Hand-over after visiting a rental firm that hires out delivery robots by the week to hotels, clinics and trade fairs. They want an indoor delivery robot chassis: a low, self-driving battery base with its own navigation sensors and a flat load deck. They would take about 300 a year.

**Work.** It carries 60 kg, mostly cartons of about 450 x 370 x 370 mm set down by hand. It must reach 1 m/s on the level, climb a 5 degree ramp fully loaded, and cross 12 mm bevelled door sills and 30 mm lift gaps. Floors are often polished; count on a friction of 0.4. It must turn on the spot.

**Size.** Without cargo it must fit a 550 mm circle and stand no higher than 350 mm. Two people lift it into a van, so 40 kg at most.

**Running time.** 11 hours on a charge, and full again within 8 hours. Their docks stay: a flat face with two sprung contacts standing 10 mm proud, 46 mm apart and 61 mm above the floor, giving 29.2 V and 5 A.

**Modules.** Their lockers and shelves bolt to four M6 threads on a 250 mm square and need a cable opening of at least 50 mm.

**Safety.** The obstacle scanner needs a clear view over 220 degrees. A palm must find the emergency stop, yet a wall or dock must not press it. From full speed, loaded, it must stop within 1 m.

**Hard use.** Hirers ram door frames, load carelessly and spill drinks on the deck; a spill must not reach the electronics. Between hires the depot has hand tools and a bench. It must be able to change the battery within 15 minutes, and to replace drive wheels and damaged covers.

---

**What 96 kg asks of two tyres**

I allow 36 kg for the robot with its tray, so it moves 96 kg loaded. The ramp takes 96 x 9.81 x sin 5° = 82 N, and 2% rolling drag adds 19 N. Stopping at 1.2 m/s² takes 96 x 1.2 = 115 N, which at a friction of 0.4 needs 288 N on the driven tyres. Turning on the spot puts two driven wheels on the centre line of a round body, steered by their speed difference, with casters front and rear.

**Keeping the driven wheels pressed down**

Wheels fixed in the frame between four casters lose the floor in any dip. Wheels pressed down by springs alone would need those 288 N at all times. The empty robot weighs 353 N, so its four casters would share 65 N.

I let the payload do most of the pressing. The front casters are fixed to the frame. On each side an arm rocks on a pivot 92 mm behind the axle, with the wheel at one end and a rear caster at the other. Of a centred 589 N payload the pivots take 120/212, or 333 N, and the tyres 83/175 of that, 158 N.

The rocker alone fails when cargo sits over the front casters, because none of its weight reaches the pivots. So a coil spring also presses on each arm with 83 N, 80 mm ahead of the pivot. Together the two springs move 106 N from the casters to the tyres. With the robot's own weight I estimate 386 N on the tyres with a centred load. A stop from reversing is the worst case, with about 317 N left on them, so it needs a friction of 0.36.

The spring is 2.5 mm wire, 28 mm outside, with 12 active coils: 2.0 N/mm. At the bump stop it gives 97 N and about 460 MPa, well within the 800 or so that spring wire bears. Rubber buffers end the travel at 5 degrees, where the wheel has moved 8 mm. A caster sinks 5 mm into a 30 mm gap. A 60 mm roller, 5 mm off the floor at the front, meets sills first and limits a forward tip.

A full load right over the rear module threads lifts the front casters. With the rear ones swung forward, 135 mm behind the axle, a stop from reversing at 0.8 m/s² would then tip the robot over. An acetal skid under the base plate catches it 220 mm behind the axle, at about 7 degrees, and from there it takes 2.8 m/s². The skid hangs 15 mm off the floor, so it clears the sills, and 7 mm are left when the front casters stand on one. With the full load over the rear threads, though, the frame already leans back 5 degrees. That lowers the skid by 136 x sin 5° = 12 mm and leaves 3 mm, so it meets a sill. A second 60 mm roller would run into the charging contacts.

**Motors inside the wheels**

The battery's side is 75 mm from the wheel's inner face, and the arm stands in that space. An inline geared motor over 100 mm long does not fit, so each wheel is a direct-drive outer-rotor motor under a 140 mm tyre.

The ramp needs 101 N x 0.07 m / 2 = 3.5 N m per wheel; each gives 5 N m rated and 9 peak. At 980 degrees a second the robot does 1.2 m/s. Two sealed 6202 bearings carry each wheel, far below their static rating of about 3.7 kN. The fixed C45 shaft overhangs the arm by 43 mm. With 210 N on the tyre, 9.0 N m on a section of 261 mm³ gives 35 MPa, which leaves room for kerb-like knocks. Its two flats, clamped in the arm, take the motor's reaction.

**A scanner under a loaded deck**

A scanner on the deck would take cargo space. I put it near the front in a 40 mm slot between the lower drum and an upper band, with a V-shaped wall behind it to hide posts and cables. The wall's ends lie about 128 degrees either side of straight ahead.

The deck therefore stands on four 16 mm steel posts behind that wall. They carry two 20 x 30 mm aluminium ribs under a 5 mm deck. I size it for 60 kg midway between the two front module threads: each front post then takes 387 N. At the counterbored post hole the rib sees 387 x 65 mm = 25 N m on 1,036 mm³, or 24 MPa. The 4 mm middle plate carries each front post 62 mm from a pillar. Over a 100 mm strip less a 28 mm grommet hole that is 24 N m on 192 mm³, or 125 MPa against a yield of 240. It is strong enough for that load at rest, but it is the softest link. A load let go suddenly can double the stress to 250 MPa. Over one front thread, if the front rib carries it alone, the near post takes 2 x 387 x 185 / 120 = 1,193 N and the plate 385 MPa. The plate must be thicker or the pillars nearer before release.

On a bare deck a carton can land anywhere, and a full load has to stand within about 50 mm of the middle. So a tray is bolted to the four M6 threads: a cross of 3 mm aluminium sheet with its four ends bent up to 30 mm. It leaves a carton 10 mm on each side. A closed rectangle would need a circle of 619 mm; with open corners the tray stays within the body's 500. It comes off for a locker or shelf.

**A battery that leaves downward**

At a mean of 50 W, 11 hours takes 550 Wh; a 25.6 V, 25 Ah lithium iron phosphate pack holds 640. Taking it out upward would mean unbolting the customer's module, and the wheels block the sides. So it stands on a steel hatch held by four M5 screws. Raising the hatch pushes the pack onto a floating plug, and lowering it unplugs it. A rib on the pack allows only one way round.

**Stopping with the motors**

The stop button sits in a hollow at the rear, its tip 244 mm from the centre. A flat wall meets the body first, and the charging pads stand 1.5 mm further out than the button. When it is struck the driver brakes at 1.2 m/s² while a capacitor holds the contactor in. After 0.8 s relays short the motor phases and the contactor opens. The computer stays on.

**Making 300 a year**

Steel injection moulds for 500 mm covers do not suit this number. Drum, wall and band are thermoformed ABS with 1 to 2 degrees of draft, then routed. The base plate is laser-cut 5 mm steel, the middle plate and deck laser-cut aluminium, and shelves, cover brackets and the tray are laser-cut and bent. Arms and pivot blocks are milled from 6061-T6, the skid from acetal, and the motors' shafts, hubs, rings and covers are turned. Stators, magnets, bearings, casters, scanner, camera, computer and battery are bought.

**Wires past moving arms**

Motor leads leave inboard through the hollow shafts, with slack for the arms' travel. Upward cables pass grommets in the middle plate and stay behind the V wall. The power board and contactor lie under the band's floor, between its two cable slots. The deck opening has a cover on an O-ring, the deck's nuts are blind, and foam seals its rim.

**Building and opening it**

Wheel units go together on the bench, and their dowels drop into holes in the base plate. Battery bridge, pillars and shelves follow, then the springs. The middle plate is held down against them until its screws are in. Drum, wall, band, ribs, deck and tray come next, and the battery last. Covers come off in reverse.

**Verdict on each target**

- Payload 60 kg: met at the sections above with the load at rest midway between the sides. Standing with it over the front threads, each front caster carries 322 N of its 392. Missed for a full load over one front corner, which overloads that caster and may bend the middle plate, and over the rear threads, where the robot rocks back. The tray holds cartons within 10 mm of the middle, but a smaller piece of that weight can still stand in those places. Middle-plate deflection is to be tested.
- Speed: met, 1.2 m/s against 1.
- Ramp: met on torque, 3.5 of 5 N m, or 3.7 if the brakes bring the robot to 40 kg. Grip is to be tested. Missed for standing still on it after an emergency stop.
- Sills and gaps: to be tested. I expect a full load over the front casters to stall at the 12 mm sill. The tray keeps cartons off them; a start against the sill with the load 50 mm forward is to be tested. With a full load over the rear threads the skid meets the sill; whether it slides over is to be tested too.
- Turning on the spot: met, with both driven wheels on the centre line.
- Size: met, 500 mm across (limit 550) and 311 + 30 = 341 high with the tray (limit 350).
- Mass: not shown. The 36 kg is an allowance without the brakes, to be confirmed by weighing. That leaves 4 kg for the brakes and the other changes.
- Running time: 11 hours uses 86% of the pack; the 50 W mean is to be tested on a route. The brakes still to be added would empty it at (640 - 550) / 11 = 8 W between them, so they must draw well under that on average, and the route test must include them.
- Charging: to be timed. The electronics take about 28 W, or 1.1 of the 5 A, so 25 Ah needs about 6.5 hours plus the final taper, which has 1.5 of the 8 hours.
- Dock contacts: met, pads 46 mm apart and 61 mm high.
- Module fixing: met, with a 60 mm opening.
- Scanner view: met, about 250 degrees where 220 are needed.
- Stop button: met, a 30 mm mushroom 6 mm inside the body's circle.
- Stopping distance: about 0.7 m estimated on the level, to be tested. Missed down the ramp: the shorted motors, at 220 N per m/s, let it creep on at (82 - 19) / 220 = 0.3 m/s. The brakes must stop it within the 1 m.
- Ramming door frames: not shown. Up to 96 x 1.2² / 2 = 69 J meets a 3 mm ABS drum, with no bumper in the model; what drum and brackets bear has to be worked out.
- Spills: splash protection only, to be tested.
- Battery in 15 minutes: to be tested. The robot must be raised and its front casters swung round.
- Drive wheels and covers: met with hand tools, but slow. The motor plugs lie under the drum, so the tray, deck and covers come off for a wheel.

Besides the middle plate, three weak spots remain, all of them open. A full load must be centred within about 50 mm for driving. The tray sees to that for evenly packed cartons, but a small, heavy piece, or the load in a locker or on a shelf, can still stand off the middle; right over the rear threads it lifts the front casters, and only the skid keeps the robot from tipping over. The firm has still to say where its lockers and shelves carry weight; if off the middle, the pivots must move back and the front casters be larger. Peak torque is for sills, since a loaded start at peak rocks the robot back; the driver's speed ramp of 1.2 m/s² must prevent this. Nothing holds it on a slope when stopped: loaded, it creeps downhill, so it parks on the level. An emergency stop can come on the ramp, so each drive wheel needs a brake that closes without power and holds 100 x 9.81 x sin 5° x 0.07 m / 2 = 3.0 N m, with the robot at 40 kg; it will take some battery power, and room that has still to be found, as the arm stands close to the motor.

The brakes and the change to the middle plate or its pillars are not yet in the model that follows, and they hold up its release.

design.py (build123d, millimetres) builds the pieces and their assembly, and ends with product, the parts list, where each made piece names the folder of its shop programs. Its other words: bodies: what moves as one, the first standing still; joins: how the copies of a body hold; joints: a tree, each at 0 in the pose drawn; stops: copies that meet at the end of a range; rolls: how it runs on the floor; springs: their two ends; order: each copy with the way it comes from, and how far; show: about six seconds of the product at work; along: threaded on before the wire is fixed; carries: the load of its use; yearly: how many are made in a year; spec: the ratings, loads, sizes and flows of such a product; drives: what moves each axis; tools: tool points with their payload; harnesses: wires and cables with their ends, holds and runs, cut to length. Part 1 of 3:

FILE: design.py
"""Round indoor delivery chassis: two hub motors on sprung rocking arms, four casters, a lidar slot and a load deck. The front is -y."""

from functools import cache
from math import cos, radians, sin, sqrt, tan

from build123d import *


def both(*points):
    """Each point and its mirror image across the centre line."""
    return [(side * p[0], *p[1:]) for p in points for side in (1, -1)]


def grid(width, depth, x=0, y=0):
    return [(x + i * width / 2, y + j * depth / 2) for j in (-1, 1) for i in (1, -1)]


def around(r, angles):
    """Points on a circle, by their angle from the front."""
    return [(r * sin(radians(a)), -r * cos(radians(a))) for a in angles]


def whole(*half):
    """An outline from its half on +x."""
    return [*half, *((-p[0], *p[1:]) for p in reversed(half) if p[0])]


# Metric threads
pitch = {3: 0.5, 4: 0.7, 5: 0.8, 6: 1, 8: 1.25, 10: 1.5}
tap_drill = {3: 2.5, 4: 3.3, 5: 4.2, 6: 5, 8: 6.8}
clear = {3: 3.4, 4: 4.5, 5: 5.5, 6: 6.6, 8: 9, 10: 10.5}
clinch_d = {3: 4.2, 4: 5.4, 6: 8.7}  # holes for self-clinching nuts
clinch_shank, blind_thread = 0.9, {3: 6, 6: 12}
washer_t, nut_h, lug_t = 0.8, 3.2, 0.8  # M4 washer, nut and ring terminal
run_out = 3  # pitches drilled beyond a blind thread
lead_in = 0.5

# Covers
body_r = 250
skirt_z, slot_z, band_z, top_z = 40, 222, 262, 311
rim_gap = 1  # no load rests on a cover's trimmed rim
neck_top, band_top = band_z - rim_gap, top_z - rim_gap
drum_wall, neck_wall, neck_floor, band_wall = 2.95, 3.1, 3.4, 3.1  # mean walls; the whole 6 or 4 mm sheet is pre-blown and plugged in, and corners come out thinner
cover_edge_r, drum_inner_r, neck_inner_r, band_inner_r = 4, 1.8, 2.5, 2.1
drum_draft, neck_draft, band_draft = 1, 2, 1
scoop_arc = [(-250.5, 188), (-243, 203), (-238, 223)]
port_d, port_pitch, port_z = 9, 28, 197
port_xs = [-port_pitch, 0, port_pitch]
lens_face_y, lens_length, lens_flange_d, lens_flange = -245.7, 7.5, 12, 1.5
lamp_hole_d, lamp_z = 3, 170
dock_z, dock_lens_y, range_hole_d = 115, 247, 14  # rear receivers and range sensor
window_w, window_h, window_z, window_gap, window_t = 50, 24, 283, 0.3, 3
side_panel_w, side_panel_angle = 52, 37.5
pane_angles = (0, side_panel_angle, -side_panel_angle)
ledge_t, ledge_lap, ledge_depth = 1.5, 4, band_wall + 0.05
neck_r, neck_corner_r = 246, 10
neck_front = [(0, -140, 40), (170, -27, 80), (260, 5)]
vent_at, vent_w, vent_run, vent_z = (232, -4), 6, 16, 234
neck_back_y, neck_notch_w = 223, 100
recess_y, recess_r = 226, 65  # a hollow across drum and band lets a palm reach the stop button
well = whole((0, -122, 30), (185, 1, 15), (175, 142, 15), (62, 163, 12), (62, neck_back_y - 7, 9))
cover_screw_r, front_screw_angle = 232, 43
floor_screws = around(cover_screw_r, (front_screw_angle, -front_screw_angle))
neck_screws = both((210, 45), (108, 182))
band_screws = floor_screws + around(cover_screw_r, (102, -102, 150, -150))
band_slot, band_slots = (36, 150), both((98, 35))  # cables pass at the sides: between them the floor roofs the power board and the contactor
spacer_d, spacer_thread = 10, 10
lidar_y, lidar_d, lidar_hole_d = -192, 66, 67.5
lidar_base, lidar_z, lidar_holes = 60, 185, grid(36, 44)
carton_size = (455, 370, 365)

# Frame
base_r, base_z, base_t = 242, 43, 5
base_top = base_z + base_t
middle_r, middle_z, middle_t, middle_back_y = 240, 196, 4, 233
middle_top = middle_z + middle_t
deck_t, deck_gap, key_hole_d = 5, 2, 8
deck_z = top_z - deck_t
deck_hole_d, interface_y = 60, 30
lid_d, lid_t, lid_play, lid_screws = 96, 2.5, 0.4, around(41, range(0, 360, 90))
lid_z = top_z - lid_t - 0.2  # the load never rests on the opening's cover
o_ring_bore, o_ring_cord, o_ring_groove = 66, 1.5, (2, 1.15)  # width, depth
rim_seal_t = 3
payload_holes = grid(250, 250)  # four M6 for the developer's module
load_tray_size, load_tray_t, load_tray_edges = (476, 396, 30), 3, (152, 304)  # over all; length of the edges at the sides, and at front and rear
pillar_w, rack_x, rack_y = 20, 60, 218  # 20 x 20 profile, slot 6
slot_w, slot_lip = 6.2, 1.8
rib_w, rib_h, rib_length, rib_ys = 20, 30, 400, (-70, 105)
pillars = both((rack_x, -rack_y), (rack_x, rack_y), (190, rib_ys[1]), (122, rib_ys[0]))
rib_z = deck_z - rib_h
post_d, post_thread, post_xs = 16, 16, (60, 155)
posts = both(*zip(post_xs, rib_ys))
rib_screw_xs, rib_pin_x, rib_counterbore = (-185, -105, 0, 105, 185), 130, (14, 16)
deck_pins = [(rib_pin_x, rib_ys[0]), (-rib_pin_x, rib_ys[1])]
bracket_angles, bracket_screw_r = (24, 90, 135, 225, 270, 336), 230
bracket_w, bracket_h, bracket_toe, bracket_t = 20, 32, 9, 1.5
skirt_hole_d = 5.5  # M4, with room for the scatter of the bonded brackets
large_grommets, large_grommet = [(-22, -78), *both((110, 135)), (44, -122)], (22, 28, 34)  # bore, groove, rim
small_grommets, small_grommet = [*both((84, 15)), (0, 168)], (12, 16, 21)

# Hub motors, along their axis from the middle of the tyre
track, wheel_r, tyre_w, tyre_shoulder_r = 360, 70, 46, 5
ring_r, ring_bore_r = 58, 52
ring_screws = around(55, range(0, 360, 60))
ring_thread = 7
magnet_count, magnet_t, magnet_arc, magnet_span = 20, 3, 16, (-15, 15)
comb_play, comb_finger = 0.15, (2.2, 1.5, 12)
tooth_count, stator_r, yoke_r, stack_span, coil_end = 18, 48.5, 37, (-8, 14), 4.5
bearing_bore, bearing_d, bearing_w, bearing_race_d, bearing_at = 15, 35, 11, 21.4, 17  # 6202
cover_r, cover_t, cover_spigot, cover_lip, cover_boss_r, cover_eye_r, cover_pilot = 59, 3, 2, 2, 20.5, 15, 1
shaft_end, shaft_tail_d, shaft_d, shaft_bore, shaft_flats = -75, 14.8, 20, 8.5, 13
collar_d, collar_span = 24, (2, 4)
lead_slot_w, lead_slot_span = 6, (-15, 0)
seal_d, seal_length, seal_holes = 9.2, 8, ((-1.7, 3.5), (2.1, 2.5))
hub_r, hub_flange_r, hub_hollow_r, hub_face, hub_notch = 33, 35, 26, -14, (8, 5.5)
press, stator_press, hub_pilot = 0.04, 0.08, 5.5
key_pin_d, key_pin_length, key_pin_z, key_pin_proud = 3, 8, 10, 1.2
wave_washer_d, wave_washer_bore, wave_gap = 20, 15.3, 0.8
sensor_radii, sensor_arc, sensor_screws = (20.8, 48), 110, around(29.5, (140, 220))
sensor_pads_y = 23
encoder_radii, encoder_t = (36, 42), 3.5

# Suspension
# The front casters are fixed to the frame. On each side an arm rocks between the wheel and the rear caster, so the tyres follow the floor and take a share of the payload.
# A preloaded spring presses each wheel down besides, so the tyres also grip with the payload over the front casters; the empty robot still stands on all four casters.
# The frame stands on the front casters and the two pivots. A full load far back, or a start at peak torque, rocks it onto the droop stops, and the rear skid ends a tip; the driver ramps its speed at 1.2 m/s2.
arm_x, arm_w, arm_belly, arm_back, arm_tail, arm_slope = 122, 30, 66, 88, 82, (106, 130)
pivot_y, pivot_z = 92, (arm_belly + arm_back) / 2
pivots = both((arm_x, pivot_y))
rock = 5  # degrees of the arm each way: the wheel moves 8 in the frame, and 11 from the casters' plane
pivot_pin, pin_head, pin_thread, pin_play, pin_float = (10, 60), (16, 7), 13, 0.03, 0.4  # ISO 7379 shoulder screw: diameter, length; f9 in H7
pin_washer, pin_screw_x, pin_screw_length = (16, 3.8, 1.6), -23, 8
pivot_bush, bush_flange, bush_play = (12, 9), (18, 1), 0.03
groove_w = 15
cap_length, cap_t, cap_screws, cap_thread = 40, 8, grid(18, 28), 11
pivot_block, cheek_gap, roof_z, strut_seat = (pivot_pin[1] - pin_float, 28, 56), arm_w + 2 * bush_flange[1] + 0.2, 46, 2
pivot_screws, pivot_dowels, pivot_thread = [(21, 7), (-21, -7)], [(21, -7), (-21, 7)], 9
dowel_d, dowel_length, dowel_depth = 4, 10, 6
strut_d, strut_thread, strut_z = 16, 14, base_top + pivot_block[2] - strut_seat
buffer_d, buffer_h, buffer_stud = 20, 15, 10
droop_y, bump_y, droop_seat_w = 37, 12, 28
droop_stops, bump_stops = both((arm_x, droop_y)), both((arm_x, bump_y))
droop_gap, bump_gap = (round((pivot_y - y + buffer_d / 2) * tan(radians(rock)), 1) for y in (droop_y, bump_y))
droop_seat_z, stop_spacer_length = base_top + buffer_h + droop_gap, round(middle_z - buffer_h - bump_gap - arm_back)
spring_wire, spring_d, spring_coils, spring_free = 2.5, 28, 12, 152
spring_spigot_d, spring_seat_w, spring_seat_z = 22, 40, arm_back - spring_wire
spring_fitted = middle_z - spring_seat_z

# Casters and bump roller
caster_x, front_caster_y = 92, -140
rear_caster_y, rear_well_d, rear_well_shift = 155, 104, 3  # a rear caster moves back as it rises
front_casters = both((caster_x, front_caster_y))
casters = front_casters + both((caster_x, rear_caster_y))
caster_wheel_r, caster_w, caster_tread, caster_trail = 25, 55, 14, 20
caster_h, caster_stem, caster_well_d = 64, 20, 106
tab_t, tab_w, tab_screws = 5, 40, [(0, -11), (0, 11)]  # a rear caster's bracket, from the arm's middle
tab_top, arm_reach = caster_h + tab_t, rear_caster_y + tab_w / 2
caster_feet, caster_foot_d, caster_foot_h = around(63, (-90, 45, 135)), 16, caster_h - base_top  # of a front caster's plate
roller_y, roller_z, roller_r, roller_w = -198, 35, 30, 20
roller_pin_d, roller_pin_length, roller_block, roller_block_x, roller_screw_y = 8, 40, (12, 36, 16), 17, 12
skid_size, skid_y, skid_bevel, skid_screws = (56, 50, 28), 211, (8, 14), grid(40, 16, y=-7)  # 15 off the floor; its screws stay clear of the contact carrier

# Battery and electronics
battery_size, battery_r, battery_y = (150, 195, 116), 8, -4
battery_bay, bay_corner_d, battery_play = (battery_size[0] + 2, battery_size[1] + 2), 30, 0.5
battery_chamfer, battery_key, battery_key_x = 6, (8, 6), 33
plug_at, plug_size, plug_depth, plug_play, plug_head, plug_flange_t, plug_screw_x = (22, -78), (24, 14), 8, 0.2, 16, 4, 20
hatch_size, hatch_t, hatch_screws = (190, 214), 3, grid(172, 128)
hatch_pins, hatch_pin_d, hatch_pin_length = [(0, battery_y - 70), (0, battery_y + 70)], 7.1, 12
foot_size, pad_size, pad_r, pad_x, pad_squeeze = (30, 90, 4), (30, 90, 10), 3, 55, 3.5
battery_z = base_z + foot_size[2]
battery_top = battery_z + battery_size[2]
bridge_t, bridge_w, bridge_inside, bridge_length, bridge_holes = 1.5, 96, battery_size[0] + 2 * battery_play, 196, grid(178, 70)
bridge_z = battery_top + pad_size[2] - pad_squeeze
chock_w, chock_leg, chock_t, chock_holes = 50, 22, 2, both((15, 14))
router_size, router_holes = (100, 70, 22), grid(60, 50)
router_z = bridge_z + bridge_t
shelf_w, shelf_depth, shelf_flange, shelf_t, shelf_screw_z = 150, 102, 25, 2, 16
shelf_y, lower_shelf_z, upper_shelf_z, unit_y = rack_y - pillar_w / 2, 80, 136, 154
unit_holes = grid(90, 50)
computer_size, controller_size = (130, 86, 42), (110, 70, 26)
contactor_at, contactor_size, contactor_screw_y, contactor_stud_y = (-44, -20), (34, 42, 30), 27, 11
board_t, board_hole_d, standoff_d, standoff_h = 1.6, 3.2, 4.2, 10
driver_size, driver_holes = (150, 90), grid(140, 76)
power_size, power_holes, power_y = (140, 90), grid(130, 80), 97
imu_size, imu_holes = (36, 26), both((13.5, 0))
interface_size, interface_holes = (84, 76), grid(62, 66)
socket_pegs = [(-34.2, 21.7), (-34.2, 10.3), (-6.2, 0.3), (-6.2, 11.7), (37.2, 16)]
port_strip, port_tongue, dock_strip = (136, 22), (74, 33), (132, 22)
cradle_t, cradle_inside, cradle_length, cradle_holes = 2, 64, 106, grid(91, 36)
tray_t, tray_w, tray_lip, tray_front_y, tray_tongue = 1.5, 90, 10, -222, (70, 12, 18)
tray_holes = both(*((25, y) for y in rib_ys))
camera_size, camera_screw_x, camera_screw_z = (70, 16, 22), 22, 286
panel_w, panel_h, panel_foot, panel_t, panel_y = 104, 60, 33, 3, 212
panel_screws = grid(36, 12, y=panel_y - 20)
control_z, stop_hole_d, switch_x, switch_d, jack_x, jack_d = 242, 22.3, -35, 19, 35, 8
stop_reach = 32  # the mushroom stands 15 proud of the recess, 6 inside the body's circle and behind the charging pads; its stroke is 5
carrier_size, carrier_y, carrier_screws = (92, 22, 26), 233, both((38, -4))
contact_size, contact_x, contact_sunk, nut_pocket = (40, 15, 4), 23, 2.5, (9, 4)
contact_z, lug_y = base_top + carrier_size[2] / 2, carrier_y - carrier_size[1] / 2 - washer_t - nut_h
contact_face_y = carrier_y + carrier_size[1] / 2 + contact_size[2] - contact_sunk
contact_notch_w, contact_notch_z = carrier_size[0] + 4, base_top + carrier_size[2] + 3
antenna_size, antenna_x, antenna_tape = (60, 14, 0.6), 112, 0.13

UP = (Align.CENTER, Align.CENTER, Align.MIN)
DOWN = (Align.CENTER, Align.CENTER, Align.MAX)


# ---------------------------------------------------------------- sketches and features

def outline(*corners):
    """A face through corners (x, y) or (x, y, radius)."""
    spots, ends, edges = [Vector(c[0], c[1]) for c in corners], [], []
    for i, (corner, p) in enumerate(zip(corners, spots)):
        r = corner[2] if len(corner) > 2 else 0
        back, on = (spots[i - 1] - p).normalized(), (spots[(i + 1) % len(spots)] - p).normalized()
        half = radians(back.get_angle(on)) / 2
        ends.append((p + back * (r / tan(half)), p + on * (r / tan(half))))
        if r:
            edges.append(Edge.make_three_point_arc(ends[i][0], p + (back + on).normalized() * (r / sin(half) - r), ends[i][1]))
    edges += [Edge.make_line(ends[i - 1][1], ends[i][0]) for i in range(len(ends)) if (ends[i - 1][1] - ends[i][0]).length > 1e-6]
    face = Face(Wire(edges))
    return face if face.normal_at().Z > 0 else -face


def bent(t, *path):
    """The section of sheet t thick, lying left of a path with square corners; the inside radius is t."""
    spots = [Vector(*p) for p in path]
    lefts = [(b - a).normalized().rotate(Axis.Z, 90) for a, b in zip(spots, spots[1:])]
    near, far = [], []
    for p, before, after in zip(spots, [Vector(), *lefts], [*lefts, Vector()]):
        turn, q = round(before.cross(after).Z), p + (before + after) * t
        near.append((p.X, p.Y, {1: 2 * t, 0: 0, -1: t}[turn]))
        far.append((q.X, q.Y, {1: t, 0: 0, -1: 2 * t}[turn]))
    return outline(*near, *reversed(far))


def hat(t, inside, length, rise):
    """The section of a top hat whose feet stand on 0 and whose crown's underside is at rise."""
    return bent(t, (-length / 2, 0), (-inside / 2, 0), (-inside / 2, rise), (inside / 2, rise), (inside / 2, 0), (length / 2, 0))


def turned(*corners):
    """A half section (r, z) for a revolve about z."""
    return Plane.XZ * outline(*corners)


def sleeve(r0, r1, z0, z1, inner=0, outer=0):
    """The half section of a ring, with chamfers on its bore and on its outside."""
    bore = [(r0 + inner, z1), (r0, z1 - inner), (r0, z0 + inner), (r0 + inner, z0)] if inner else [(r0, z1), (r0, z0)]
    rim = [(r1 - outer, z0), (r1, z0 + outer), (r1, z1 - outer), (r1 - outer, z1)] if outer else [(r1, z0), (r1, z1)]
    return turned(*bore, *rim)


def pierce(d, points):
    """Round holes in the sketch being built."""
    with Locations(*points):
        Circle(d / 2, mode=Mode.SUBTRACT)


def at_height(z, points):
    return [(x, y, z) for x, y in points]


def bore(d, depth, mouths, along=(0, 0, -1), point=False, sink=0):
    """Holes in the part being built, with a drill's point and a 90 degree countersink of diameter sink if asked for."""
    corners = [(0, 0), *([(sink / 2, 0), (d / 2, (sink - d) / 2)] if sink else [(d / 2, 0)]), (d / 2, depth), (0, depth + 0.3 * d * point)]
    tool = Solid.revolve(turned(*corners), 360, Axis.Z)
    add([Plane(mouth, z_dir=along) * tool for mouth in mouths], mode=Mode.SUBTRACT)


def tap(m, depth, mouths, along=(0, 0, -1)):
    """Blind threads in the part being built."""
    bore(m, depth, mouths, along)
    bore(tap_drill[m], depth + run_out * pitch[m], mouths, along, point=True)


def spots(places, points):
    """Where points of placed pieces lie in plan."""
    return [tuple((place * Pos(*p)).position)[:2] for place in places for p in points]


def drum_r(z):
    return body_r - (z - skirt_z) * tan(radians(drum_draft))


def band_r(z):
    return body_r - (top_z - z) * tan(radians(band_draft))


flip = Rot(180, 0, 0)
sides = [Rot(0, 0, 0), Rot(0, 0, 180)]  # the robot's left (+x) and right
wheel_places = [side * Pos(track / 2, 0, wheel_r) * Rot(0, 90, 0) for side in sides]
arm_places = [Pos(*p) for p in both((arm_x, 0))]
pivot_places = [Pos(0, pivot_y, base_top) * side * Pos(arm_x, 0) for side in sides]
tab_places = [Pos(0, rear_caster_y, caster_h) * side * Pos(arm_x, 0) for side in sides]
caster_plate_places = [Pos(0, front_caster_y, caster_h) * side * Pos(caster_x, 0) for side in sides]
lid_place = Pos(0, interface_y, lid_z)
chock_places = [Pos(0, battery_y, base_top) * side * Pos(0, battery_size[1] / 2 + battery_play) for side in sides]
shelf_places = [Rot(0, 0, 180) * Pos(0, shelf_y, lower_shelf_z), Pos(0, shelf_y, lower_shelf_z), Pos(0, shelf_y, upper_shelf_z)]
bracket_places = [Rot(0, 0, a) * Pos(0, -bracket_screw_r, base_top) for a in bracket_angles]
pane_places = [Rot(0, 0, a) * Pos(0, -band_r(window_z), window_z) * Rot(band_draft - 90, 0, 0) * Rot(0, 0, 180 * (a < 0)) for a in pane_angles]
roller_screws = grid(2 * roller_block_x, 2 * roller_screw_y, y=roller_y)
plug_screws = spots([Pos(*plug_at)], both((plug_screw_x, 0)))
contactor_screws = [(contactor_at[0], contactor_at[1] + s * contactor_screw_y) for s in (-1, 1)]
deck_screws = [(x, y) for y in rib_ys for x in rib_screw_xs]
foot_screws, lid_nuts = spots(caster_plate_places, caster_feet), spots([lid_place], lid_screws)


# ---------------------------------------------------------------- covers

def rear_recess(wall):
    """Takes the hollow round the stop button from the form being built"""
    add(Solid.make_cylinder(recess_r + wall, body_r, Plane((-body_r / 2, recess_y + recess_r, control_z), x_dir=(0, 1, 0), z_dir=(1, 0, 0))), mode=Mode.SUBTRACT)


def drum_form(wall=0, beyond=0):
    """The drum's outside, or the room inside its wall, carried on beyond the rim."""
    foot, crown = skirt_z - beyond, slot_z - wall
    with BuildPart() as form:
        revolve(turned((0, foot), (drum_r(foot) - wall, foot), (drum_r(crown) - wall, crown), (0, crown)))
        with BuildSketch(Plane.YZ):
            with BuildLine():
                arc = [(y + 1.05 * wall, z) for y, z in scoop_arc]
                ThreePointArc(*arc)
                Polyline(arc[2], (arc[0][0], arc[2][1]), arc[0])
            make_face()
        extrude(amount=body_r / 2, both=True, mode=Mode.SUBTRACT)
        rear_recess(wall)
        fillet(form.faces().sort_by(Axis.Z)[-1].edges(), drum_inner_r if wall else cover_edge_r)
    return form.part


def make_drum():
    with BuildPart() as drum:
        add(drum_form())
        add(drum_form(drum_wall, 1), mode=Mode.SUBTRACT)
        extrude(Pos(0, 0, slot_z) * outline(*well), -2 * drum_wall, mode=Mode.SUBTRACT)
        bore(lidar_hole_d, 2 * drum_wall, [(0, lidar_y, slot_z)])
        bore(clear[4], 2 * drum_wall, at_height(slot_z, floor_screws + neck_screws))
        bore(port_d, 15, [(x, -body_r, port_z) for x in port_xs], (0, 1, 0))
        bore(lamp_hole_d, 15, [(0, -body_r, lamp_z)], (0, 1, 0))
        bore(port_d, 15, both((port_pitch, body_r, dock_z)), (0, -1, 0))
        bore(range_hole_d, 15, [(0, body_r, dock_z)], (0, -1, 0))
        with Locations((0, body_r, contact_notch_z)):  # for the charging contacts
            Box(contact_notch_w, 30, contact_notch_z, align=DOWN, mode=Mode.SUBTRACT)
    return drum.part


def neck_plan(inset):
    with BuildSketch() as plan:
        Circle(neck_r)
        add(outline(*whole(*neck_front, (neck_front[-1][0], neck_back_y))), mode=Mode.INTERSECT)
        fillet([v for v in plan.vertices() if abs(Vector(v).length - neck_r) < 0.01 and abs(v.Y) > 1e-6], neck_corner_r)
        if inset:
            offset(amount=-inset)
    return plan.sketch


def neck_form(wall=0, floor=0, beyond=0):
    with BuildPart() as form:
        extrude(Pos(0, 0, neck_top + beyond) * -neck_plan(wall - beyond * tan(radians(neck_draft))).face(), neck_top + beyond - slot_z - floor, taper=neck_draft)
        fillet(form.faces().sort_by(Axis.Z)[0].edges(), neck_inner_r if wall else cover_edge_r)
    return form.part


def neck_opening():
    """The well, opened to the rear for the control panel"""
    with BuildSketch() as opening:
        add(outline(*well))
        with Locations((0, neck_back_y)):
            Rectangle(neck_notch_w, 30)
    return opening.sketch.face()


def make_neck():
    """The V-shaped wall behind the lidar, which hides posts and cables."""
    with BuildPart() as neck:
        add(neck_form())
        add(neck_form(neck_wall, neck_floor, 1), mode=Mode.SUBTRACT)
        extrude(neck_opening(), top_z, dir=(0, 0, 1), mode=Mode.SUBTRACT)
        bore(clear[4], 2 * neck_wall, at_height(slot_z, neck_screws), (0, 0, 1))
        with Locations((*vent_at, vent_z)):
            Box(vent_w, vent_run, band_z - vent_z, align=UP, mode=Mode.SUBTRACT)
    return neck.part


def pane_shape(side_panel, grow=0):
    """The camera window has two round ends; a side panel is square toward the front."""
    w, h = (side_panel_w if side_panel else window_w) / 2 + grow, window_h / 2 + grow
    inner_r = max(3 + grow, 1) if side_panel else h
    return outline((w, -h, h), (w, h, h), (-w, h, inner_r), (-w, -h, inner_r))


def band_form(wall=0, beyond=0):
    floor, rim = band_z + wall, band_top + beyond
    with BuildPart() as form:
        revolve(turned((0, floor), (band_r(floor) - wall, floor), (band_r(rim) - wall, rim), (0, rim)))
        rear_recess(wall)
        fillet(form.faces().sort_by(Axis.Z)[0].edges(), band_inner_r if wall else cover_edge_r)
    return form.part


def band_ways():
    w, d = band_slot[0] / 2, band_slot[1] / 2
    return [Pos(*p) * outline(*whole((w, -d, 12), (w, d, 12))) for p in band_slots]


def make_band():
    with BuildPart() as band:
        add(band_form())
        add(band_form(band_wall, 1), mode=Mode.SUBTRACT)
        extrude(band_ways(), top_z, mode=Mode.SUBTRACT)
        bore(post_d + 2, 2 * band_wall, at_height(band_z, posts), (0, 0, 1))
        bore(clear[4], 2 * band_wall, at_height(band_z, band_screws), (0, 0, 1))
        for i, place in enumerate(pane_places):
            extrude(place * pane_shape(i > 0), 8, dir=(*around(1, [pane_angles[i]])[0], 0), both=True, mode=Mode.SUBTRACT)
    return band.part


def curved_sheet(shape, r, t):
    """Sheet bent to the outside radius r; its crown is the origin and it curves toward +z."""
    with BuildPart() as sheet:
        with BuildSketch(Plane.XZ), Locations((0, r)):
            Circle(r)
            Circle(r - t, mode=Mode.SUBTRACT)
        extrude(amount=window_h, both=True)
        extrude(shape, 10, both=True, mode=Mode.INTERSECT)
    return sheet.part


def ledge_shape():
    with BuildSketch() as frame:
        RectangleRounded(side_panel_w + 2 * ledge_lap, window_h + 2 * ledge_lap, 4)
        SlotOverall(window_w - 5, window_h - 5, mode=Mode.SUBTRACT)
    return frame.sketch.face()


def make_camera_window():
    return curved_sheet(pane_shape(False, -window_gap), band_r(window_z), window_t)


def make_side_panel():
    """Blanks off the place of an optional side camera."""
    return curved_sheet(pane_shape(True, -window_gap), band_r(window_z), window_t)


def make_window_ledge():
    """Bonded behind each opening of the band as the pane's seat"""
    return curved_sheet(ledge_shape(), band_r(window_z) - ledge_depth, ledge_t)


lens_profile = [(port_d / 2 - 0.65, 0), (port_d / 2 - 0.05, -0.6), (port_d / 2 - 0.05, -lens_length), (lens_flange_d / 2, -lens_length),
                (lens_flange_d / 2, -lens_length - lens_flange)]


def make_port_lens():
    with BuildPart() as lens:
        revolve(turned((0, 0), *lens_profile, (0, lens_profile[-1][1])))
    return lens.part


def make_cover_bracket():
    heel = bracket_screw_r - sqrt((drum_r(base_top + bracket_h) - drum_wall) ** 2 - (bracket_w / 2) ** 2)
    with BuildPart() as bracket:
        extrude(Plane.YZ * bent(bracket_t, (heel, bracket_h), (heel, 0), (bracket_toe, 0)), bracket_w / 2, both=True)
        bore(clinch_d[4], bracket_t, [(0, 0, bracket_t)])
    return bracket.part


def column(d, length, m, thread=None):
    """A round bar with a thread in each end, or one right through."""
    with BuildPart() as bar:
        revolve(sleeve(0, d / 2, 0, length, outer=lead_in))
        if thread:
            tap(m, thread, [(0, 0, length)])
            tap(m, thread, [(0, 0, 0)], (0, 0, 1))
        else:
            bore(m, length, [(0, 0, length)])
    return bar.part


def make_drum_spacer():
    return column(spacer_d, slot_z - drum_wall - middle_top, 4)


def make_band_spacer():
    return column(spacer_d, deck_z - band_z - band_wall, 4, spacer_thread)


# ---------------------------------------------------------------- frame

chock_screws = spots(chock_places, chock_holes)
base_threads = {6: droop_stops, 5: hatch_screws, 4: chock_screws + bridge_holes}
base_dowels, dowel_hole_d = spots(pivot_places, pivot_dowels), dowel_d + 0.1
middle_threads = {4: spots([Pos(0, lidar_y)], cradle_holes) + contactor_screws + panel_screws + plug_screws}
middle_standoffs = spots([Pos(0, power_y)], power_holes) + imu_holes


def make_base_plate():
    inner, outer, reach, cap = track / 2 - 30, track / 2 + 34, wheel_r + 3, cap_length / 2 + 3
    wheel_well = outline((outer, -reach, 12), (outer, reach, 12), (inner, reach, 8), (inner, cap, 3), (arm_x - arm_w / 2 - 3, cap, 3),
                         (arm_x - arm_w / 2 - 3, -cap, 3), (inner, -cap, 3), (inner, -reach, 8))
    with BuildPart() as plate:
        with BuildSketch():
            Circle(base_r)
            add([side * wheel_well for side in sides], mode=Mode.SUBTRACT)
            pierce(caster_well_d, front_casters)
            pierce(rear_well_d, both((caster_x, rear_caster_y + rear_well_shift)))
            with Locations((0, battery_y)):
                RectangleRounded(*battery_bay, battery_r, mode=Mode.SUBTRACT)
            with Locations((battery_key_x, battery_y + battery_bay[1] / 2)):
                RectangleRounded(battery_key[0] + 3, 2 * battery_key[1], 1.5, mode=Mode.SUBTRACT)
            pierce(bay_corner_d, grid(*battery_bay, y=battery_y)[:2])
            with Locations((0, roller_y)):
                RectangleRounded(roller_w + 3, 2 * roller_r + 2, 2, mode=Mode.SUBTRACT)
            pierce(clear[6], pillars)
            pierce(clear[5], spots(pivot_places, pivot_screws) + foot_screws)
            pierce(dowel_hole_d, base_dowels)
            pierce(skirt_hole_d, around(bracket_screw_r, bracket_angles))
            pierce(clear[4], roller_screws + spots([Pos(0, carrier_y)], carrier_screws) + spots([Pos(0, skid_y)], skid_screws))
            for m, points in base_threads.items():
                pierce(m, points)
        extrude(amount=base_t)
    return plate.part


def make_middle_plate():
    cradle, board = cradle_inside / 2 + 2 * cradle_t, port_tongue[0] / 2 + 4
    lidar_bay = outline(*whole((board, -body_r), (board, -rack_y - 6, 2), (cradle, -rack_y - 6, 2), (cradle, lidar_y + lidar_base / 2 + 4, 3)))
    with BuildPart() as plate:
        with BuildSketch():
            Circle(middle_r)
            add(lidar_bay, mode=Mode.SUBTRACT)
            with Locations(*(Rot(0, 0, a) * Pos(0, -middle_r) for a in bracket_angles)):  # the drum's brackets pass here
                RectangleRounded(bracket_w + 6, 44, 3, mode=Mode.SUBTRACT)
            with Locations((0, middle_r)):  # and its rear lenses and recess here
                Rectangle(middle_r, 2 * (middle_r - middle_back_y), mode=Mode.SUBTRACT)
            with Locations(plug_at):
                RectangleRounded(plug_size[0] + 4, plug_size[1] + 4, 4, mode=Mode.SUBTRACT)
            pierce(large_grommet[1], large_grommets)
            pierce(small_grommet[1], small_grommets)
            pierce(clear[8], posts)
            pierce(clear[6], pillars + pivots + bump_stops)
            pierce(clear[4], floor_screws + neck_screws)
            pierce(standoff_d, middle_standoffs)
            pierce(4, middle_threads[4])
        extrude(amount=middle_t)
    return plate.part


deck_sinks = {5: (deck_screws, 11.2), 4: (band_screws, 9)}  # ISO 10642 heads
payload_nut_d, deck_pin_d, deck_pin_depth = clinch_d[6], 5, 8
deck_r, lid_seat_d, lid_sink, o_ring_r = band_r(deck_z) - band_wall - deck_gap, lid_d + 2 * lid_play, 6.72, (o_ring_bore + o_ring_cord) / 2


def make_deck():
    """Nothing drips through it: the opening has a sealed cover, the nuts are blind, and every other hole ends on a rib or a spacer."""
    seat, (width, depth) = lid_z - deck_z, o_ring_groove
    with BuildPart() as deck:
        with BuildSketch():
            Circle(deck_r)
            pierce(deck_hole_d, [(0, interface_y)])
            pierce(payload_nut_d, payload_holes)
            pierce(clinch_d[3], lid_nuts)
            pierce(deck_pin_d + 0.3, deck_pins)
            pierce(key_hole_d, posts)  # the rib screws are tightened last, through these
        extrude(amount=deck_t)
        for m, (points, head) in deck_sinks.items():
            bore(clear[m], deck_t, at_height(deck_t, points), sink=head)
        bore(lid_seat_d, deck_t - seat, [(0, interface_y, deck_t)])
        with BuildSketch(Plane.XY.offset(seat)), Locations((0, interface_y)):
            Circle(o_ring_r + width / 2)
            Circle(o_ring_r - width / 2, mode=Mode.SUBTRACT)
        extrude(amount=-depth, mode=Mode.SUBTRACT)
    return deck.part


def make_deck_cover():
    """Shuts the opening over the interface board until a payload module takes its place."""
    with BuildPart() as cover:
        Cylinder(lid_d / 2, lid_t, align=UP)
        bore(clear[3], lid_t, at_height(lid_t, lid_screws), sink=lid_sink)
    return cover.part


def make_load_tray():
    """Holds a carton near the middle until a payload module takes its place. The cones of its ISO 10642 screws end in the deck's holes."""
    (width, depth, height), t, (side, front) = load_tray_size, load_tray_t, load_tray_edges

    def trough(span):
        return bent(t, (-span / 2, height), (-span / 2, 0), (span / 2, 0), (span / 2, height))

    with BuildPart() as tray:
        extrude(Plane.XZ * trough(width), side / 2, both=True)
        extrude(Plane.YZ * trough(depth), front / 2, both=True)
        fillet([e for e in tray.edges() if e.length < t + 0.1 and e.center().Z > height - 0.1], 8)
        bore(clear[6], 2 * t, at_height(t, payload_holes), sink=13.44)
    return tray.part


def make_cover_seal():
    with BuildPart() as ring:
        Torus(o_ring_r, o_ring_cord / 2)
    return ring.part


def make_rim_seal():
    """Foam tape round the deck's edge, which the band squeezes by a third."""
    return tube(2 * (deck_r + rim_seal_t), rim_seal_t, band_top - deck_z)


def pillar_section():
    half = pillar_w / 2
    slot = outline(*whole((2.8, 3.9), (5.5, 6.6), (5.5, half - slot_lip), (slot_w / 2, half - slot_lip), (slot_w / 2, half + 1)))
    with BuildSketch() as section:
        RectangleRounded(pillar_w, pillar_w, 1.5)
        add([Rot(0, 0, a) * slot for a in range(0, 360, 90)], mode=Mode.SUBTRACT)
        Circle(tap_drill[6] / 2, mode=Mode.SUBTRACT)
    return section.sketch.face()


pillar_length, pillar_thread = middle_z - base_top, 15


def make_pillar():
    with BuildPart() as pillar:
        extrude(pillar_section(), pillar_length)
        bore(6, pillar_thread, [(0, 0, pillar_length)])
        bore(6, pillar_thread, [(0, 0, 0)], (0, 0, 1))
    return pillar.part


def make_post():
    return column(post_d, rib_z - middle_top, 8, post_thread)


rib_thread, tray_thread = 13, 9


def make_deck_rib():
    """Front and rear rib are alike: each has holes for both pairs of posts."""
    with BuildPart() as rib:
        Box(rib_length, rib_w, rib_h, align=UP)
        seats = both(*((x, 0, rib_h) for x in post_xs))
        bore(clear[8], rib_h, seats)
        bore(*rib_counterbore, seats)
        tap(5, rib_thread, [(x, 0, rib_h) for x in rib_screw_xs])
        bore(deck_pin_d, deck_pin_depth, [(rib_pin_x, 0, rib_h)])
        bore(deck_pin_d - 0.2, deck_pin_depth + 1, [(rib_pin_x, 0, rib_h)], point=True)
        tap(4, tray_thread, both((tray_holes[0][0], 0, 0)), (0, 0, 1))
    return rib.part


def make_caster_bracket():
    """Lies against a shoulder under the arm's end, and reaches inboard to the caster's stem."""
    stem_x, half = caster_x - arm_x, tab_w / 2
    with BuildPart() as bracket:
        with BuildSketch():
            add(outline((arm_w / 2, -half, 2), (arm_w / 2, half, 2), (stem_x - 15, half, 12), (stem_x - 15, -half, 12)))
            pierce(clear[6], tab_screws)
            pierce(clear[10], [(stem_x, 0)])
        extrude(amount=tab_t)
    return bracket.part


def make_caster_plate():
    """Bridges a front caster's well on three spacers; the wheels touch the floor within them at any swivel."""
    with BuildPart() as plate:
        with BuildSketch():
            add(outline(*caster_feet))
            offset(amount=caster_foot_d / 2 + 1)
            pierce(5, caster_feet)
            pierce(clear[10], [(0, 0)])
        extrude(amount=tab_t)
    return plate.part


def make_caster_spacer():
    with BuildPart() as spacer:
        revolve(sleeve(clear[5] / 2, caster_foot_d / 2, 0, caster_foot_h, outer=lead_in))
    return spacer.part


roller_thread, roller_seat, drift_d = 9, roller_pin_length / 2 - roller_block_x + roller_block[0] / 2 + 0.3, 5


def make_roller_block():
    """The stepped bores of the two blocks shut the pin in; a drift pushes it out."""
    with BuildPart() as block:
        Box(*roller_block, align=DOWN)
        mouth = [(-roller_block[0] / 2, 0, roller_z - base_z)]
        bore(roller_pin_d, roller_seat, mouth, (1, 0, 0), sink=roller_pin_d + 2 * lead_in)
        bore(drift_d, roller_block[0], mouth, (1, 0, 0))
        tap(4, roller_thread, [(0, side * roller_screw_y, 0) for side in (1, -1)])
    return block.part


def make_rear_skid():
    """Catches the robot when a load far back tips it; its bevels lead it over a sill."""
    width, length, height = skid_size
    run, rise = skid_bevel
    with BuildPart() as skid:
        extrude(Plane.YZ * outline(*whole((length / 2, 0), (length / 2, rise - height), (length / 2 - run, -height, 4))), width / 2, both=True)
        tap(4, roller_thread, at_height(0, skid_screws))
    return skid.part


def make_battery_bridge():
    rise = bridge_z - base_top
    with BuildPart() as bridge:
        extrude(Plane.XZ * hat(bridge_t, bridge_inside, bridge_length, rise), bridge_w / 2, both=True)
        bore(clear[4], bridge_t, at_height(bridge_t, bridge_holes))
        bore(clear[3], bridge_t, at_height(rise + bridge_t, router_holes))
    return bridge.part


def make_battery_chock():
    with BuildPart() as chock:
        extrude(Plane.YZ * bent(chock_t, (0, chock_leg), (0, 0), (chock_leg, 0)), chock_w / 2, both=True)
        bore(clear[4], chock_t, at_height(chock_t, chock_holes))
    return chock.part


def make_battery_hatch():
    """The battery stands on its two pins and is lowered on it, which draws it off its plug. Its screws only meet their threads one way round."""
    with BuildPart() as hatch:
        with BuildSketch() as blank:
            with Locations((0, battery_y)):
                Rectangle(*hatch_size)
            pierce(caster_well_d + 4, front_casters)
            fillet(blank.vertices(), 4)
            pierce(clear[5], hatch_screws)
            pierce(hatch_pin_d, hatch_pins)
        extrude(amount=hatch_t)
    return hatch.part


def cushion(width, length, t):
    with BuildPart() as pad:
        with BuildSketch():
            RectangleRounded(width, length, pad_r)
        extrude(amount=t)
    return pad.part


def make_battery_foot():
    return cushion(*foot_size)


def make_battery_pad():
    """Foam under the bridge, squeezed by 35% as the hatch is screwed up."""
    return cushion(*pad_size)


def make_shelf():
    """One pattern takes the driver's standoffs, the computer or the controller."""
    middle = [Pos(0, unit_y - shelf_y)]
    with BuildPart() as shelf:
        extrude(Plane.YZ * bent(shelf_t, (-shelf_depth, 0), (0, 0), (0, shelf_flange)), shelf_w / 2 + 3, both=True)
        bore(clear[3], shelf_t, at_height(shelf_t, spots(middle, unit_holes)))
        bore(standoff_d, shelf_t, at_height(shelf_t, spots(middle, driver_holes)))
        bore(clear[4], shelf_t, both((rack_x, 0, shelf_screw_z)), (0, -1, 0))
    return shelf.part


def make_lidar_cradle():
    """Hangs in the middle plate, crown down."""
    rise = middle_top + cradle_t - lidar_z
    with BuildPart() as cradle:
        extrude(Plane.XZ * hat(cradle_t, cradle_inside, cradle_length, rise), lidar_base / 2, both=True)
        bore(clear[4], cradle_t, at_height(cradle_t, cradle_holes))
        bore(clear[3], cradle_t, at_height(rise + cradle_t, lidar_holes))
    return cradle.part


def make_camera_tray():
    """A channel under both ribs: it carries the camera on its front flange, and the interface board."""
    width, reach, height = tray_tongue
    start, end = tray_front_y + reach, rib_ys[1] + rib_w / 2
    with BuildPart() as tray:
        channel = bent(tray_t, (tray_w / 2, -tray_lip), (tray_w / 2, 0), (-tray_w / 2, 0), (-tray_w / 2, -tray_lip))
        extrude(Plane.XZ.offset(-end) * channel, end - start)
        extrude(Plane.YZ * bent(tray_t, (tray_front_y, height), (tray_front_y, -tray_t), (start, -tray_t)), width / 2, both=True)
        bore(clear[4], tray_t, at_height(0, tray_holes))
        bore(standoff_d, tray_t, at_height(0, spots([Pos(0, interface_y)], interface_holes)))
        bore(clear[3], tray_t, both((camera_screw_x, tray_front_y, camera_screw_z - rib_z)), (0, 1, 0))
    return tray.part


def make_rear_panel():
    with BuildPart() as panel:
        extrude(Plane.YZ * bent(panel_t, (panel_y - panel_foot, 0), (panel_y, 0), (panel_y, panel_h)), panel_w / 2, both=True)
        bore(clear[4], panel_t, at_height(panel_t, panel_screws))
        for x, d in ((0, stop_hole_d), (switch_x, switch_d + 0.2), (jack_x, jack_d + 0.2)):
            bore(d, panel_t, [(x, panel_y, control_z - middle_top)], (0, -1, 0))
    return panel.part


def contact_shape(grow=0):
    w, h = contact_size[0] / 2 + grow, contact_size[1] / 2 + grow
    return outline(*whole((w, -h, 4 + grow), (w, h, 4 + grow)))


contact_play, carrier_thread = 0.3, 13


def make_contact_carrier():
    """A nut in a pocket clamps each pad to its screw, and two more clamp the terminal: no contact pressure passes through the plastic."""
    width, depth, height = carrier_size
    with BuildPart() as carrier:
        Box(width, depth, height, align=UP)
        for mouth in both((contact_x, depth / 2, height / 2)):
            extrude(Pos(*mouth) * Rot(90, 0, 0) * contact_shape(contact_play), contact_sunk, mode=Mode.SUBTRACT)
            bore(nut_pocket[0], contact_sunk + nut_pocket[1], [mouth], (0, -1, 0))
            bore(clear[4], depth, [mouth], (0, -1, 0))
        tap(4, carrier_thread, at_height(0, carrier_screws), (0, 0, 1))
    return carrier.part


def make_charging_pad():
    with BuildPart() as pad:
        extrude(contact_shape(), contact_size[2])
        bore(clear[4], contact_size[2], [(0, 0, contact_size[2])], sink=deck_sinks[4][1])
    return pad.part


# ---------------------------------------------------------------- suspension

arm_fillet, seat_y = 7, rear_caster_y - tab_w / 2 - 0.2
arm_screws = spots([Pos(0, rear_caster_y)], tab_screws)


def drive_arm_shape():
    nose = -cap_length / 2
    return Plane.YZ * outline((nose, arm_belly), (arm_reach, arm_belly), (arm_reach, arm_tail, 4), (arm_slope[1], arm_tail, arm_fillet),
                              (arm_slope[0], arm_back, arm_fillet), (nose, arm_back, 4))


def make_drive_arm():
    """Left and right are alike. The groove in its nose bears on the motor shaft's upper flat; the caster's bracket lies under its tail.
    The spigot on its back centres the spring, and meets the bump stop."""
    with BuildPart() as arm:
        extrude(drive_arm_shape(), arm_w / 2, both=True)
        for side in (1, -1):
            bore(pivot_bush[0], arm_w, [(side * arm_w / 2, pivot_y, pivot_z)], (-side, 0, 0), sink=pivot_bush[0] + 2 * lead_in)
        for y, width, z in ((0, groove_w, wheel_r + shaft_flats / 2), (droop_y, droop_seat_w, droop_seat_z), ((seat_y + arm_reach) / 2, arm_reach - seat_y, tab_top)):
            with Locations((0, y, z)):
                Box(arm_w, width, z - arm_belly, align=DOWN, mode=Mode.SUBTRACT)
        with Locations((0, bump_y, spring_seat_z)):
            Box(arm_w, spring_seat_w, arm_back - spring_seat_z, align=UP, mode=Mode.SUBTRACT)
            Cylinder(spring_spigot_d / 2, arm_back - spring_seat_z, align=UP)
        chamfer(arm.edges(Select.LAST).filter_by(GeomType.CIRCLE).sort_by(Axis.Z)[-1], lead_in)
        tap(5, cap_thread, at_height(arm_belly, cap_screws), (0, 0, 1))
        bore(6, arm_tail - tab_top, at_height(arm_tail, arm_screws))
    return arm.part


def make_axle_cap():
    """Presses on the shaft's lower flat and stays clear of the arm; its screws take 2 N m."""
    with BuildPart() as cap:
        Box(arm_w, cap_length, cap_t, align=DOWN)
        bore(clear[5], cap_t, at_height(0, cap_screws))
    return cap.part


strut_seat_d = strut_d + 0.2


def make_pivot_block():
    """Straddles an arm. The strut on its roof brings the payload down to the pin, which a set screw keeps from turning in the cheeks."""
    width, length, height = pivot_block
    with BuildPart() as block:
        Box(width, length, height, align=UP)
        Box(cheek_gap, length, roof_z, align=UP, mode=Mode.SUBTRACT)
        bore(pivot_pin[0], width, [(-width / 2, 0, pivot_z - base_top)], (1, 0, 0), sink=pivot_pin[0] + 2 * lead_in)
        bore(5, length / 2, [(pin_screw_x, length / 2, pivot_z - base_top)], (0, -1, 0))
        bore(strut_seat_d, strut_seat, [(0, 0, height)])
        bore(clear[6], height - roof_z, [(0, 0, height)])
        tap(5, pivot_thread, at_height(0, pivot_screws), (0, 0, 1))
        bore(dowel_d, dowel_depth, at_height(0, pivot_dowels), (0, 0, 1))
        bore(dowel_d - 0.2, dowel_depth + 1, at_height(0, pivot_dowels), (0, 0, 1), point=True)
    return block.part


def make_strut():
    return column(strut_d, middle_z - strut_z, 6, strut_thread)


def make_stop_spacer():
    return column(buffer_d, stop_spacer_length, 6, strut_thread)


def tube(d, wall, length):
    with BuildPart() as piece:
        revolve(sleeve(d / 2 - wall, d / 2, 0, length))
    return piece.part


def make_arm_spring():
    """Compression spring between the arm's seat and the middle plate; the stop spacer inside it is its guide."""
    return tube(spring_d, spring_wire, spring_fitted)


def make_pivot_bush():
    """z = 0 lies on the arm's side."""
    r, (d, length), (flange_d, flange_t) = (pivot_pin[0] + bush_play) / 2, pivot_bush, bush_flange
    with BuildPart() as bush:
        revolve(sleeve(r, (d + press) / 2, flange_t - length, 0))
        revolve(sleeve(r, flange_d / 2, 0, flange_t))
    return bush.part


def make_pivot_pin():
    """z = 0 lies under the head. The nut draws its washer against the shoulder, so the block's cheeks are not squeezed."""
    r, end = (pivot_pin[0] - pin_play) / 2, -pivot_pin[1]
    with BuildPart() as pin:
        revolve(sleeve(0, pin_head[0] / 2, 0, pin_head[1], outer=lead_in))
        revolve(turned((0, 0), (r, 0), (r, end + 0.3), (r - 0.3, end), (4, end), (4, end - pin_thread + lead_in), (4 - lead_in, end - pin_thread), (0, end - pin_thread)))
        with BuildSketch(Plane.XY.offset(pin_head[1])):
            RegularPolygon(2.5, 6, major_radius=False)
        extrude(amount=-4, mode=Mode.SUBTRACT)
    return pin.part


def make_buffer():
    with BuildPart() as buffer:
        Cylinder(buffer_d / 2, buffer_h, align=UP)
        Cylinder(3, buffer_stud, align=DOWN)
    return buffer.part


# ---------------------------------------------------------------- hub motor

seat_r, shoulder_r, shaft_tip = bearing_bore / 2 - 0.006, (shaft_d + press) / 2, bearing_at + bearing_w  # 15 g6: the standing inner rings slide on
washer_at = bearing_at - wave_gap
shaft_inboard = [(shaft_tail_d / 2 - lead_in, shaft_end), (shaft_tail_d / 2, shaft_end + lead_in), (shaft_tail_d / 2, -shaft_tip - 2), (seat_r, -shaft_tip - 1),
                 (seat_r, -bearing_at), (shaft_d / 2, -bearing_at), (shaft_d / 2, collar_span[0]), (collar_d / 2, collar_span[0])]
shaft_outboard = [(seat_r - lead_in, shaft_tip), (seat_r, shaft_tip - 1), (seat_r, washer_at), (shoulder_r - 0.3, washer_at),
                  (shoulder_r, washer_at - 1), (shoulder_r, collar_span[1]), (collar_d / 2, collar_span[1])]
flats_end = arm_x + arm_w / 2 - track / 2


def make_motor_shaft():
    """Fixed and hollow: the leads enter by the cross slot and leave inboard. The hub's seat is knurled, and drawn plain"""
    with BuildPart() as shaft:
        revolve(turned((0, shaft_end), *shaft_inboard, *reversed(shaft_outboard), (0, shaft_tip)))
        bore(shaft_bore, lead_slot_span[1] - shaft_end, [(0, 0, shaft_end)], (0, 0, 1), point=True, sink=shaft_bore + 2 * lead_in)
        with Locations(*both((shaft_flats / 2 + 2, 0, flats_end))):
            Box(4, shaft_d, flats_end - shaft_end, align=DOWN, mode=Mode.SUBTRACT)
        with BuildSketch(Plane.XZ), Locations((0, sum(lead_slot_span) / 2)):
            SlotOverall(lead_slot_span[1] - lead_slot_span[0], lead_slot_w, rotation=90)
        extrude(amount=shaft_d, both=True, mode=Mode.SUBTRACT)
    return shaft.part


hub_outside = [(hub_r - lead_in, stack_span[1]), (hub_r - 0.05, stack_span[1] - 1), (hub_r - 0.05, stack_span[1] - hub_pilot),
               (hub_r + stator_press / 2, stack_span[1] - hub_pilot - lead_in), (hub_r + stator_press / 2, stack_span[0]), (hub_flange_r, stack_span[0]), (hub_flange_r, hub_face)]
hub_inside = [(hub_hollow_r + lead_in, hub_face), (hub_hollow_r, hub_face + lead_in), (hub_hollow_r, collar_span[1]), (shaft_d / 2 + lead_in, collar_span[1]),
              (shaft_d / 2, collar_span[1] + lead_in), (shaft_d / 2, stack_span[1])]
hub_thread, key_pin_depth = 6, key_pin_length - key_pin_proud

def make_stator_hub():
    """The stator slides on the pilot until its keyway has the pin, which times the teeth to the Hall latches, and is then pressed home."""
    with BuildPart() as hub:
        revolve(turned(*hub_outside, *hub_inside))
        with Locations((0, -hub_r, hub_face)):  # the phase leads pass here
            Box(hub_notch[0], 20, hub_notch[1], align=UP, mode=Mode.SUBTRACT)
        tap(3, hub_thread, at_height(hub_face, sensor_screws), (0, 0, 1))
        bore(key_pin_d, key_pin_depth, [(hub_r, 0, key_pin_z)], (-1, 0, 0))
        bore(key_pin_d - 0.1, key_pin_depth + 1, [(hub_r, 0, key_pin_z)], (-1, 0, 0), point=True)
    return hub.part


def make_rotor_ring():
    """The magnets' back iron and the wheel's rim."""
    with BuildPart() as ring:
        revolve(sleeve(ring_bore_r, ring_r, -tyre_w / 2, tyre_w / 2, inner=lead_in))
        for side in (1, -1):
            tap(3, ring_thread, at_height(side * tyre_w / 2, ring_screws), (0, 0, -side))
    return ring.part


cover_boss, cover_seat = bearing_at - tyre_w / 2, bearing_at + bearing_w - tyre_w / 2
spigot_r, housing_r, pilot_r = ring_bore_r - 0.02, bearing_d / 2 - 0.005, encoder_radii[0] - 0.03
cover_inside = [(cover_boss_r, cover_boss), (cover_boss_r, -cover_spigot - cover_pilot), (pilot_r - 0.3, -cover_spigot - cover_pilot),
                (pilot_r, 0.3 - cover_spigot - cover_pilot), (pilot_r, -cover_spigot), (spigot_r - lead_in, -cover_spigot), (spigot_r, lead_in - cover_spigot),
                (spigot_r, 0), (cover_r, 0)]
cover_outside = [(23, cover_seat + cover_lip), (30, cover_t), (cover_r - lead_in, cover_t), (cover_r, cover_t - lead_in)]
cover_bore = [(housing_r + lead_in, cover_boss), (housing_r, cover_boss + lead_in), (housing_r, cover_seat), (cover_eye_r, cover_seat),
              (cover_eye_r, cover_seat + cover_lip)]


def make_motor_cover():
    """Both sides of the wheel have this cover; z = 0 lies on the ring. The seat is 35 M7 for a 6202; the pilot centres the encoder ring."""
    with BuildPart() as cover:
        revolve(turned(*cover_inside, *reversed(cover_outside), *reversed(cover_bore)))
        bore(clear[3], cover_t, at_height(cover_t, ring_screws))
    return cover.part


def make_magnet_comb():
    """Rests on the outboard cover's spigot. The magnets slide in between its fingers until they meet its ring."""
    outer, inner = ring_bore_r - comb_play, ring_bore_r - magnet_t
    with BuildPart() as comb:
        revolve(sleeve(inner, outer, magnet_span[1], tyre_w / 2 - cover_spigot))
        with BuildSketch(Plane.XY.offset(magnet_span[1])), PolarLocations((inner + outer) / 2, magnet_count, (magnet_arc + 360 / magnet_count) / 2):
            Rectangle(*comb_finger[:2])
        extrude(amount=-comb_finger[2])
    return comb.part


def make_tyre():
    with BuildPart() as tyre:
        revolve(turned((ring_r, -tyre_w / 2), (wheel_r, -tyre_w / 2, tyre_shoulder_r), (wheel_r, tyre_w / 2, tyre_shoulder_r), (ring_r, tyre_w / 2)))
    return tyre.part


tooth_w, coil_radii = 7, (38, 46)


def make_stator():
    with BuildPart() as stator:
        with BuildSketch(Plane.XY.offset(stack_span[0])):
            Circle(stator_r)
            Circle(stator_r - 1.8, mode=Mode.SUBTRACT)
            with PolarLocations(stator_r, tooth_count, 180 / tooth_count):
                Rectangle(6, 2.5, mode=Mode.SUBTRACT)
            with PolarLocations((yoke_r + stator_r) / 2 - 1, tooth_count):
                Rectangle(stator_r - yoke_r, tooth_w)
            Circle(yoke_r)
            Circle(hub_r, mode=Mode.SUBTRACT)
            with Locations((hub_r, 0)):
                Rectangle(2 * key_pin_proud + 0.6, key_pin_d + 0.06, mode=Mode.SUBTRACT)
        extrude(amount=stack_span[1] - stack_span[0])
    return stator.part


def make_winding():
    """One coil on each tooth, and the ring that links them."""
    stack, middle = stack_span[1] - stack_span[0], sum(stack_span) / 2
    with BuildPart() as winding:
        with BuildSketch(*(Plane.YZ.rotated((0, 0, 360 * i / tooth_count)).offset(coil_radii[0]) for i in range(tooth_count))), Locations((0, middle)):
            RectangleRounded(tooth_w + 5.5, stack + 2 * coil_end, 4)
            Rectangle(tooth_w, stack, mode=Mode.SUBTRACT)
        extrude(amount=coil_radii[1] - coil_radii[0])
        revolve(sleeve(yoke_r - 0.5, coil_radii[0] + 1, stack_span[0] - 4, stack_span[0] - 1))
    return winding.part


def make_magnet():
    with BuildPart() as magnet:
        revolve(sleeve(ring_bore_r - magnet_t, ring_bore_r - 0.05, *magnet_span), revolution_arc=magnet_arc)
    return magnet.part


def make_encoder_ring():
    return tube(2 * encoder_radii[1], encoder_radii[1] - encoder_radii[0], encoder_t)


def make_wave_washer():
    """The room that it takes between the shaft's shoulder and the outboard bearing"""
    return tube(wave_washer_d, (wave_washer_d - wave_washer_bore) / 2, wave_gap)


def make_lead_seal():
    """Clipped round both bundles once they are through the shaft, and pushed into the bore; its slits close"""
    with BuildPart() as seal:
        with BuildSketch():
            Circle(seal_d / 2)
            for y, d in seal_holes:
                pierce(d, [(0, y)])
        extrude(amount=seal_length)
    return seal.part


def make_bearing_inner():
    return tube(bearing_race_d, (bearing_race_d - bearing_bore) / 2, bearing_w)


def make_bearing_outer():
    with BuildPart() as ring:
        revolve(sleeve(bearing_race_d / 2 + 0.05, bearing_d / 2, 0, bearing_w, outer=0.3))
    return ring.part


# ---------------------------------------------------------------- circuit boards

def bare_board(size, holes, pegs=()):
    with BuildPart() as board:
        with BuildSketch():
            RectangleRounded(*size, 3)
            pierce(board_hole_d, holes)
            if pegs:
                pierce(3, pegs)
        extrude(amount=board_t)
    return board.part


def make_driver_board():
    return bare_board(driver_size, driver_holes)


def make_power_board():
    return bare_board(power_size, power_holes)


def make_inertial_board():
    return bare_board(imu_size, imu_holes)


def make_interface_board():
    return bare_board(interface_size, interface_holes, socket_pegs)


def make_port_board():
    """Origin behind the status lamp's hole; the tongue carries the three infrared receivers."""
    (w, h), (tongue_w, tongue_h) = port_strip, port_tongue
    with BuildPart() as board:
        extrude(outline(*whole((w / 2, -h / 2, 2), (w / 2, h / 2, 2), (tongue_w / 2, h / 2, 2), (tongue_w / 2, tongue_h, 2))), board_t)
        bore(board_hole_d, board_t, both((rack_x, 0, board_t)))
    return board.part


def make_dock_board():
    return bare_board(dock_strip, both((rack_x, 0)))


def make_sensor_board():
    """Three Hall latches and the encoder's reading chip, inside the motor."""
    with BuildPart() as board:
        with BuildSketch() as sector:
            Circle(sensor_radii[1])
            Circle(sensor_radii[0], mode=Mode.SUBTRACT)
            add(outline((0, 0), *around(3 * sensor_radii[1], (180 - sensor_arc / 2, 180 + sensor_arc / 2))), mode=Mode.INTERSECT)
            fillet(sector.vertices(), 1.5)
            pierce(board_hole_d, sensor_screws)
        extrude(amount=board_t)
    return board.part


# ---------------------------------------------------------------- bought units

swivel_z, king_pin_d, caster_axle_d = 60, 10, 8


def make_caster_stem():
    with BuildPart() as stem:
        revolve(sleeve(0, king_pin_d / 2, swivel_z - 10, caster_h + caster_stem, outer=lead_in))
        with BuildSketch(Plane.XY.offset(swivel_z)):
            RegularPolygon(12, 6, major_radius=False)
        extrude(amount=caster_h - swivel_z)
    return stem.part


def make_caster_fork():
    web = caster_w - 2 * caster_tread - 1
    with BuildPart() as fork:
        with BuildSketch(Plane.YZ):
            with Locations((caster_trail, caster_wheel_r)):
                Circle(20)
            add(outline((-14, swivel_z - 6), (caster_trail - 18, 17), (caster_trail + 16, 37), (14, swivel_z - 6)))
        extrude(amount=web / 2, both=True)
        revolve(sleeve(0, 20, swivel_z - 8, swivel_z, outer=1))
        bore(king_pin_d + 0.1, 10.1, [(0, 0, swivel_z)])
        bore(caster_axle_d + 0.1, web, [(web / 2, caster_trail, caster_wheel_r)], (-1, 0, 0))
    return fork.part


def make_caster_wheels():
    out, inner = caster_w / 2, caster_w / 2 - caster_tread
    half = [(caster_axle_d / 2, inner), (caster_wheel_r, inner, 4), (caster_wheel_r, out, 4), (18, out), (16, out - 2), (0, out - 2)]
    with BuildPart() as wheels:
        revolve(turned(*half, *((c[0], -c[1], *c[2:]) for c in reversed(half))))
    return wheels.part


def make_bump_roller():
    half = [(roller_r, roller_w / 2, 2), (22, roller_w / 2), (20, roller_w / 2 - 3), (10, roller_w / 2 - 3), (8, roller_w / 2 + 0.7), (roller_pin_d / 2 + 0.05, roller_w / 2 + 0.7)]
    with BuildPart() as roller:
        revolve(turned(*half, *((c[0], -c[1], *c[2:]) for c in reversed(half))))
    return roller.part
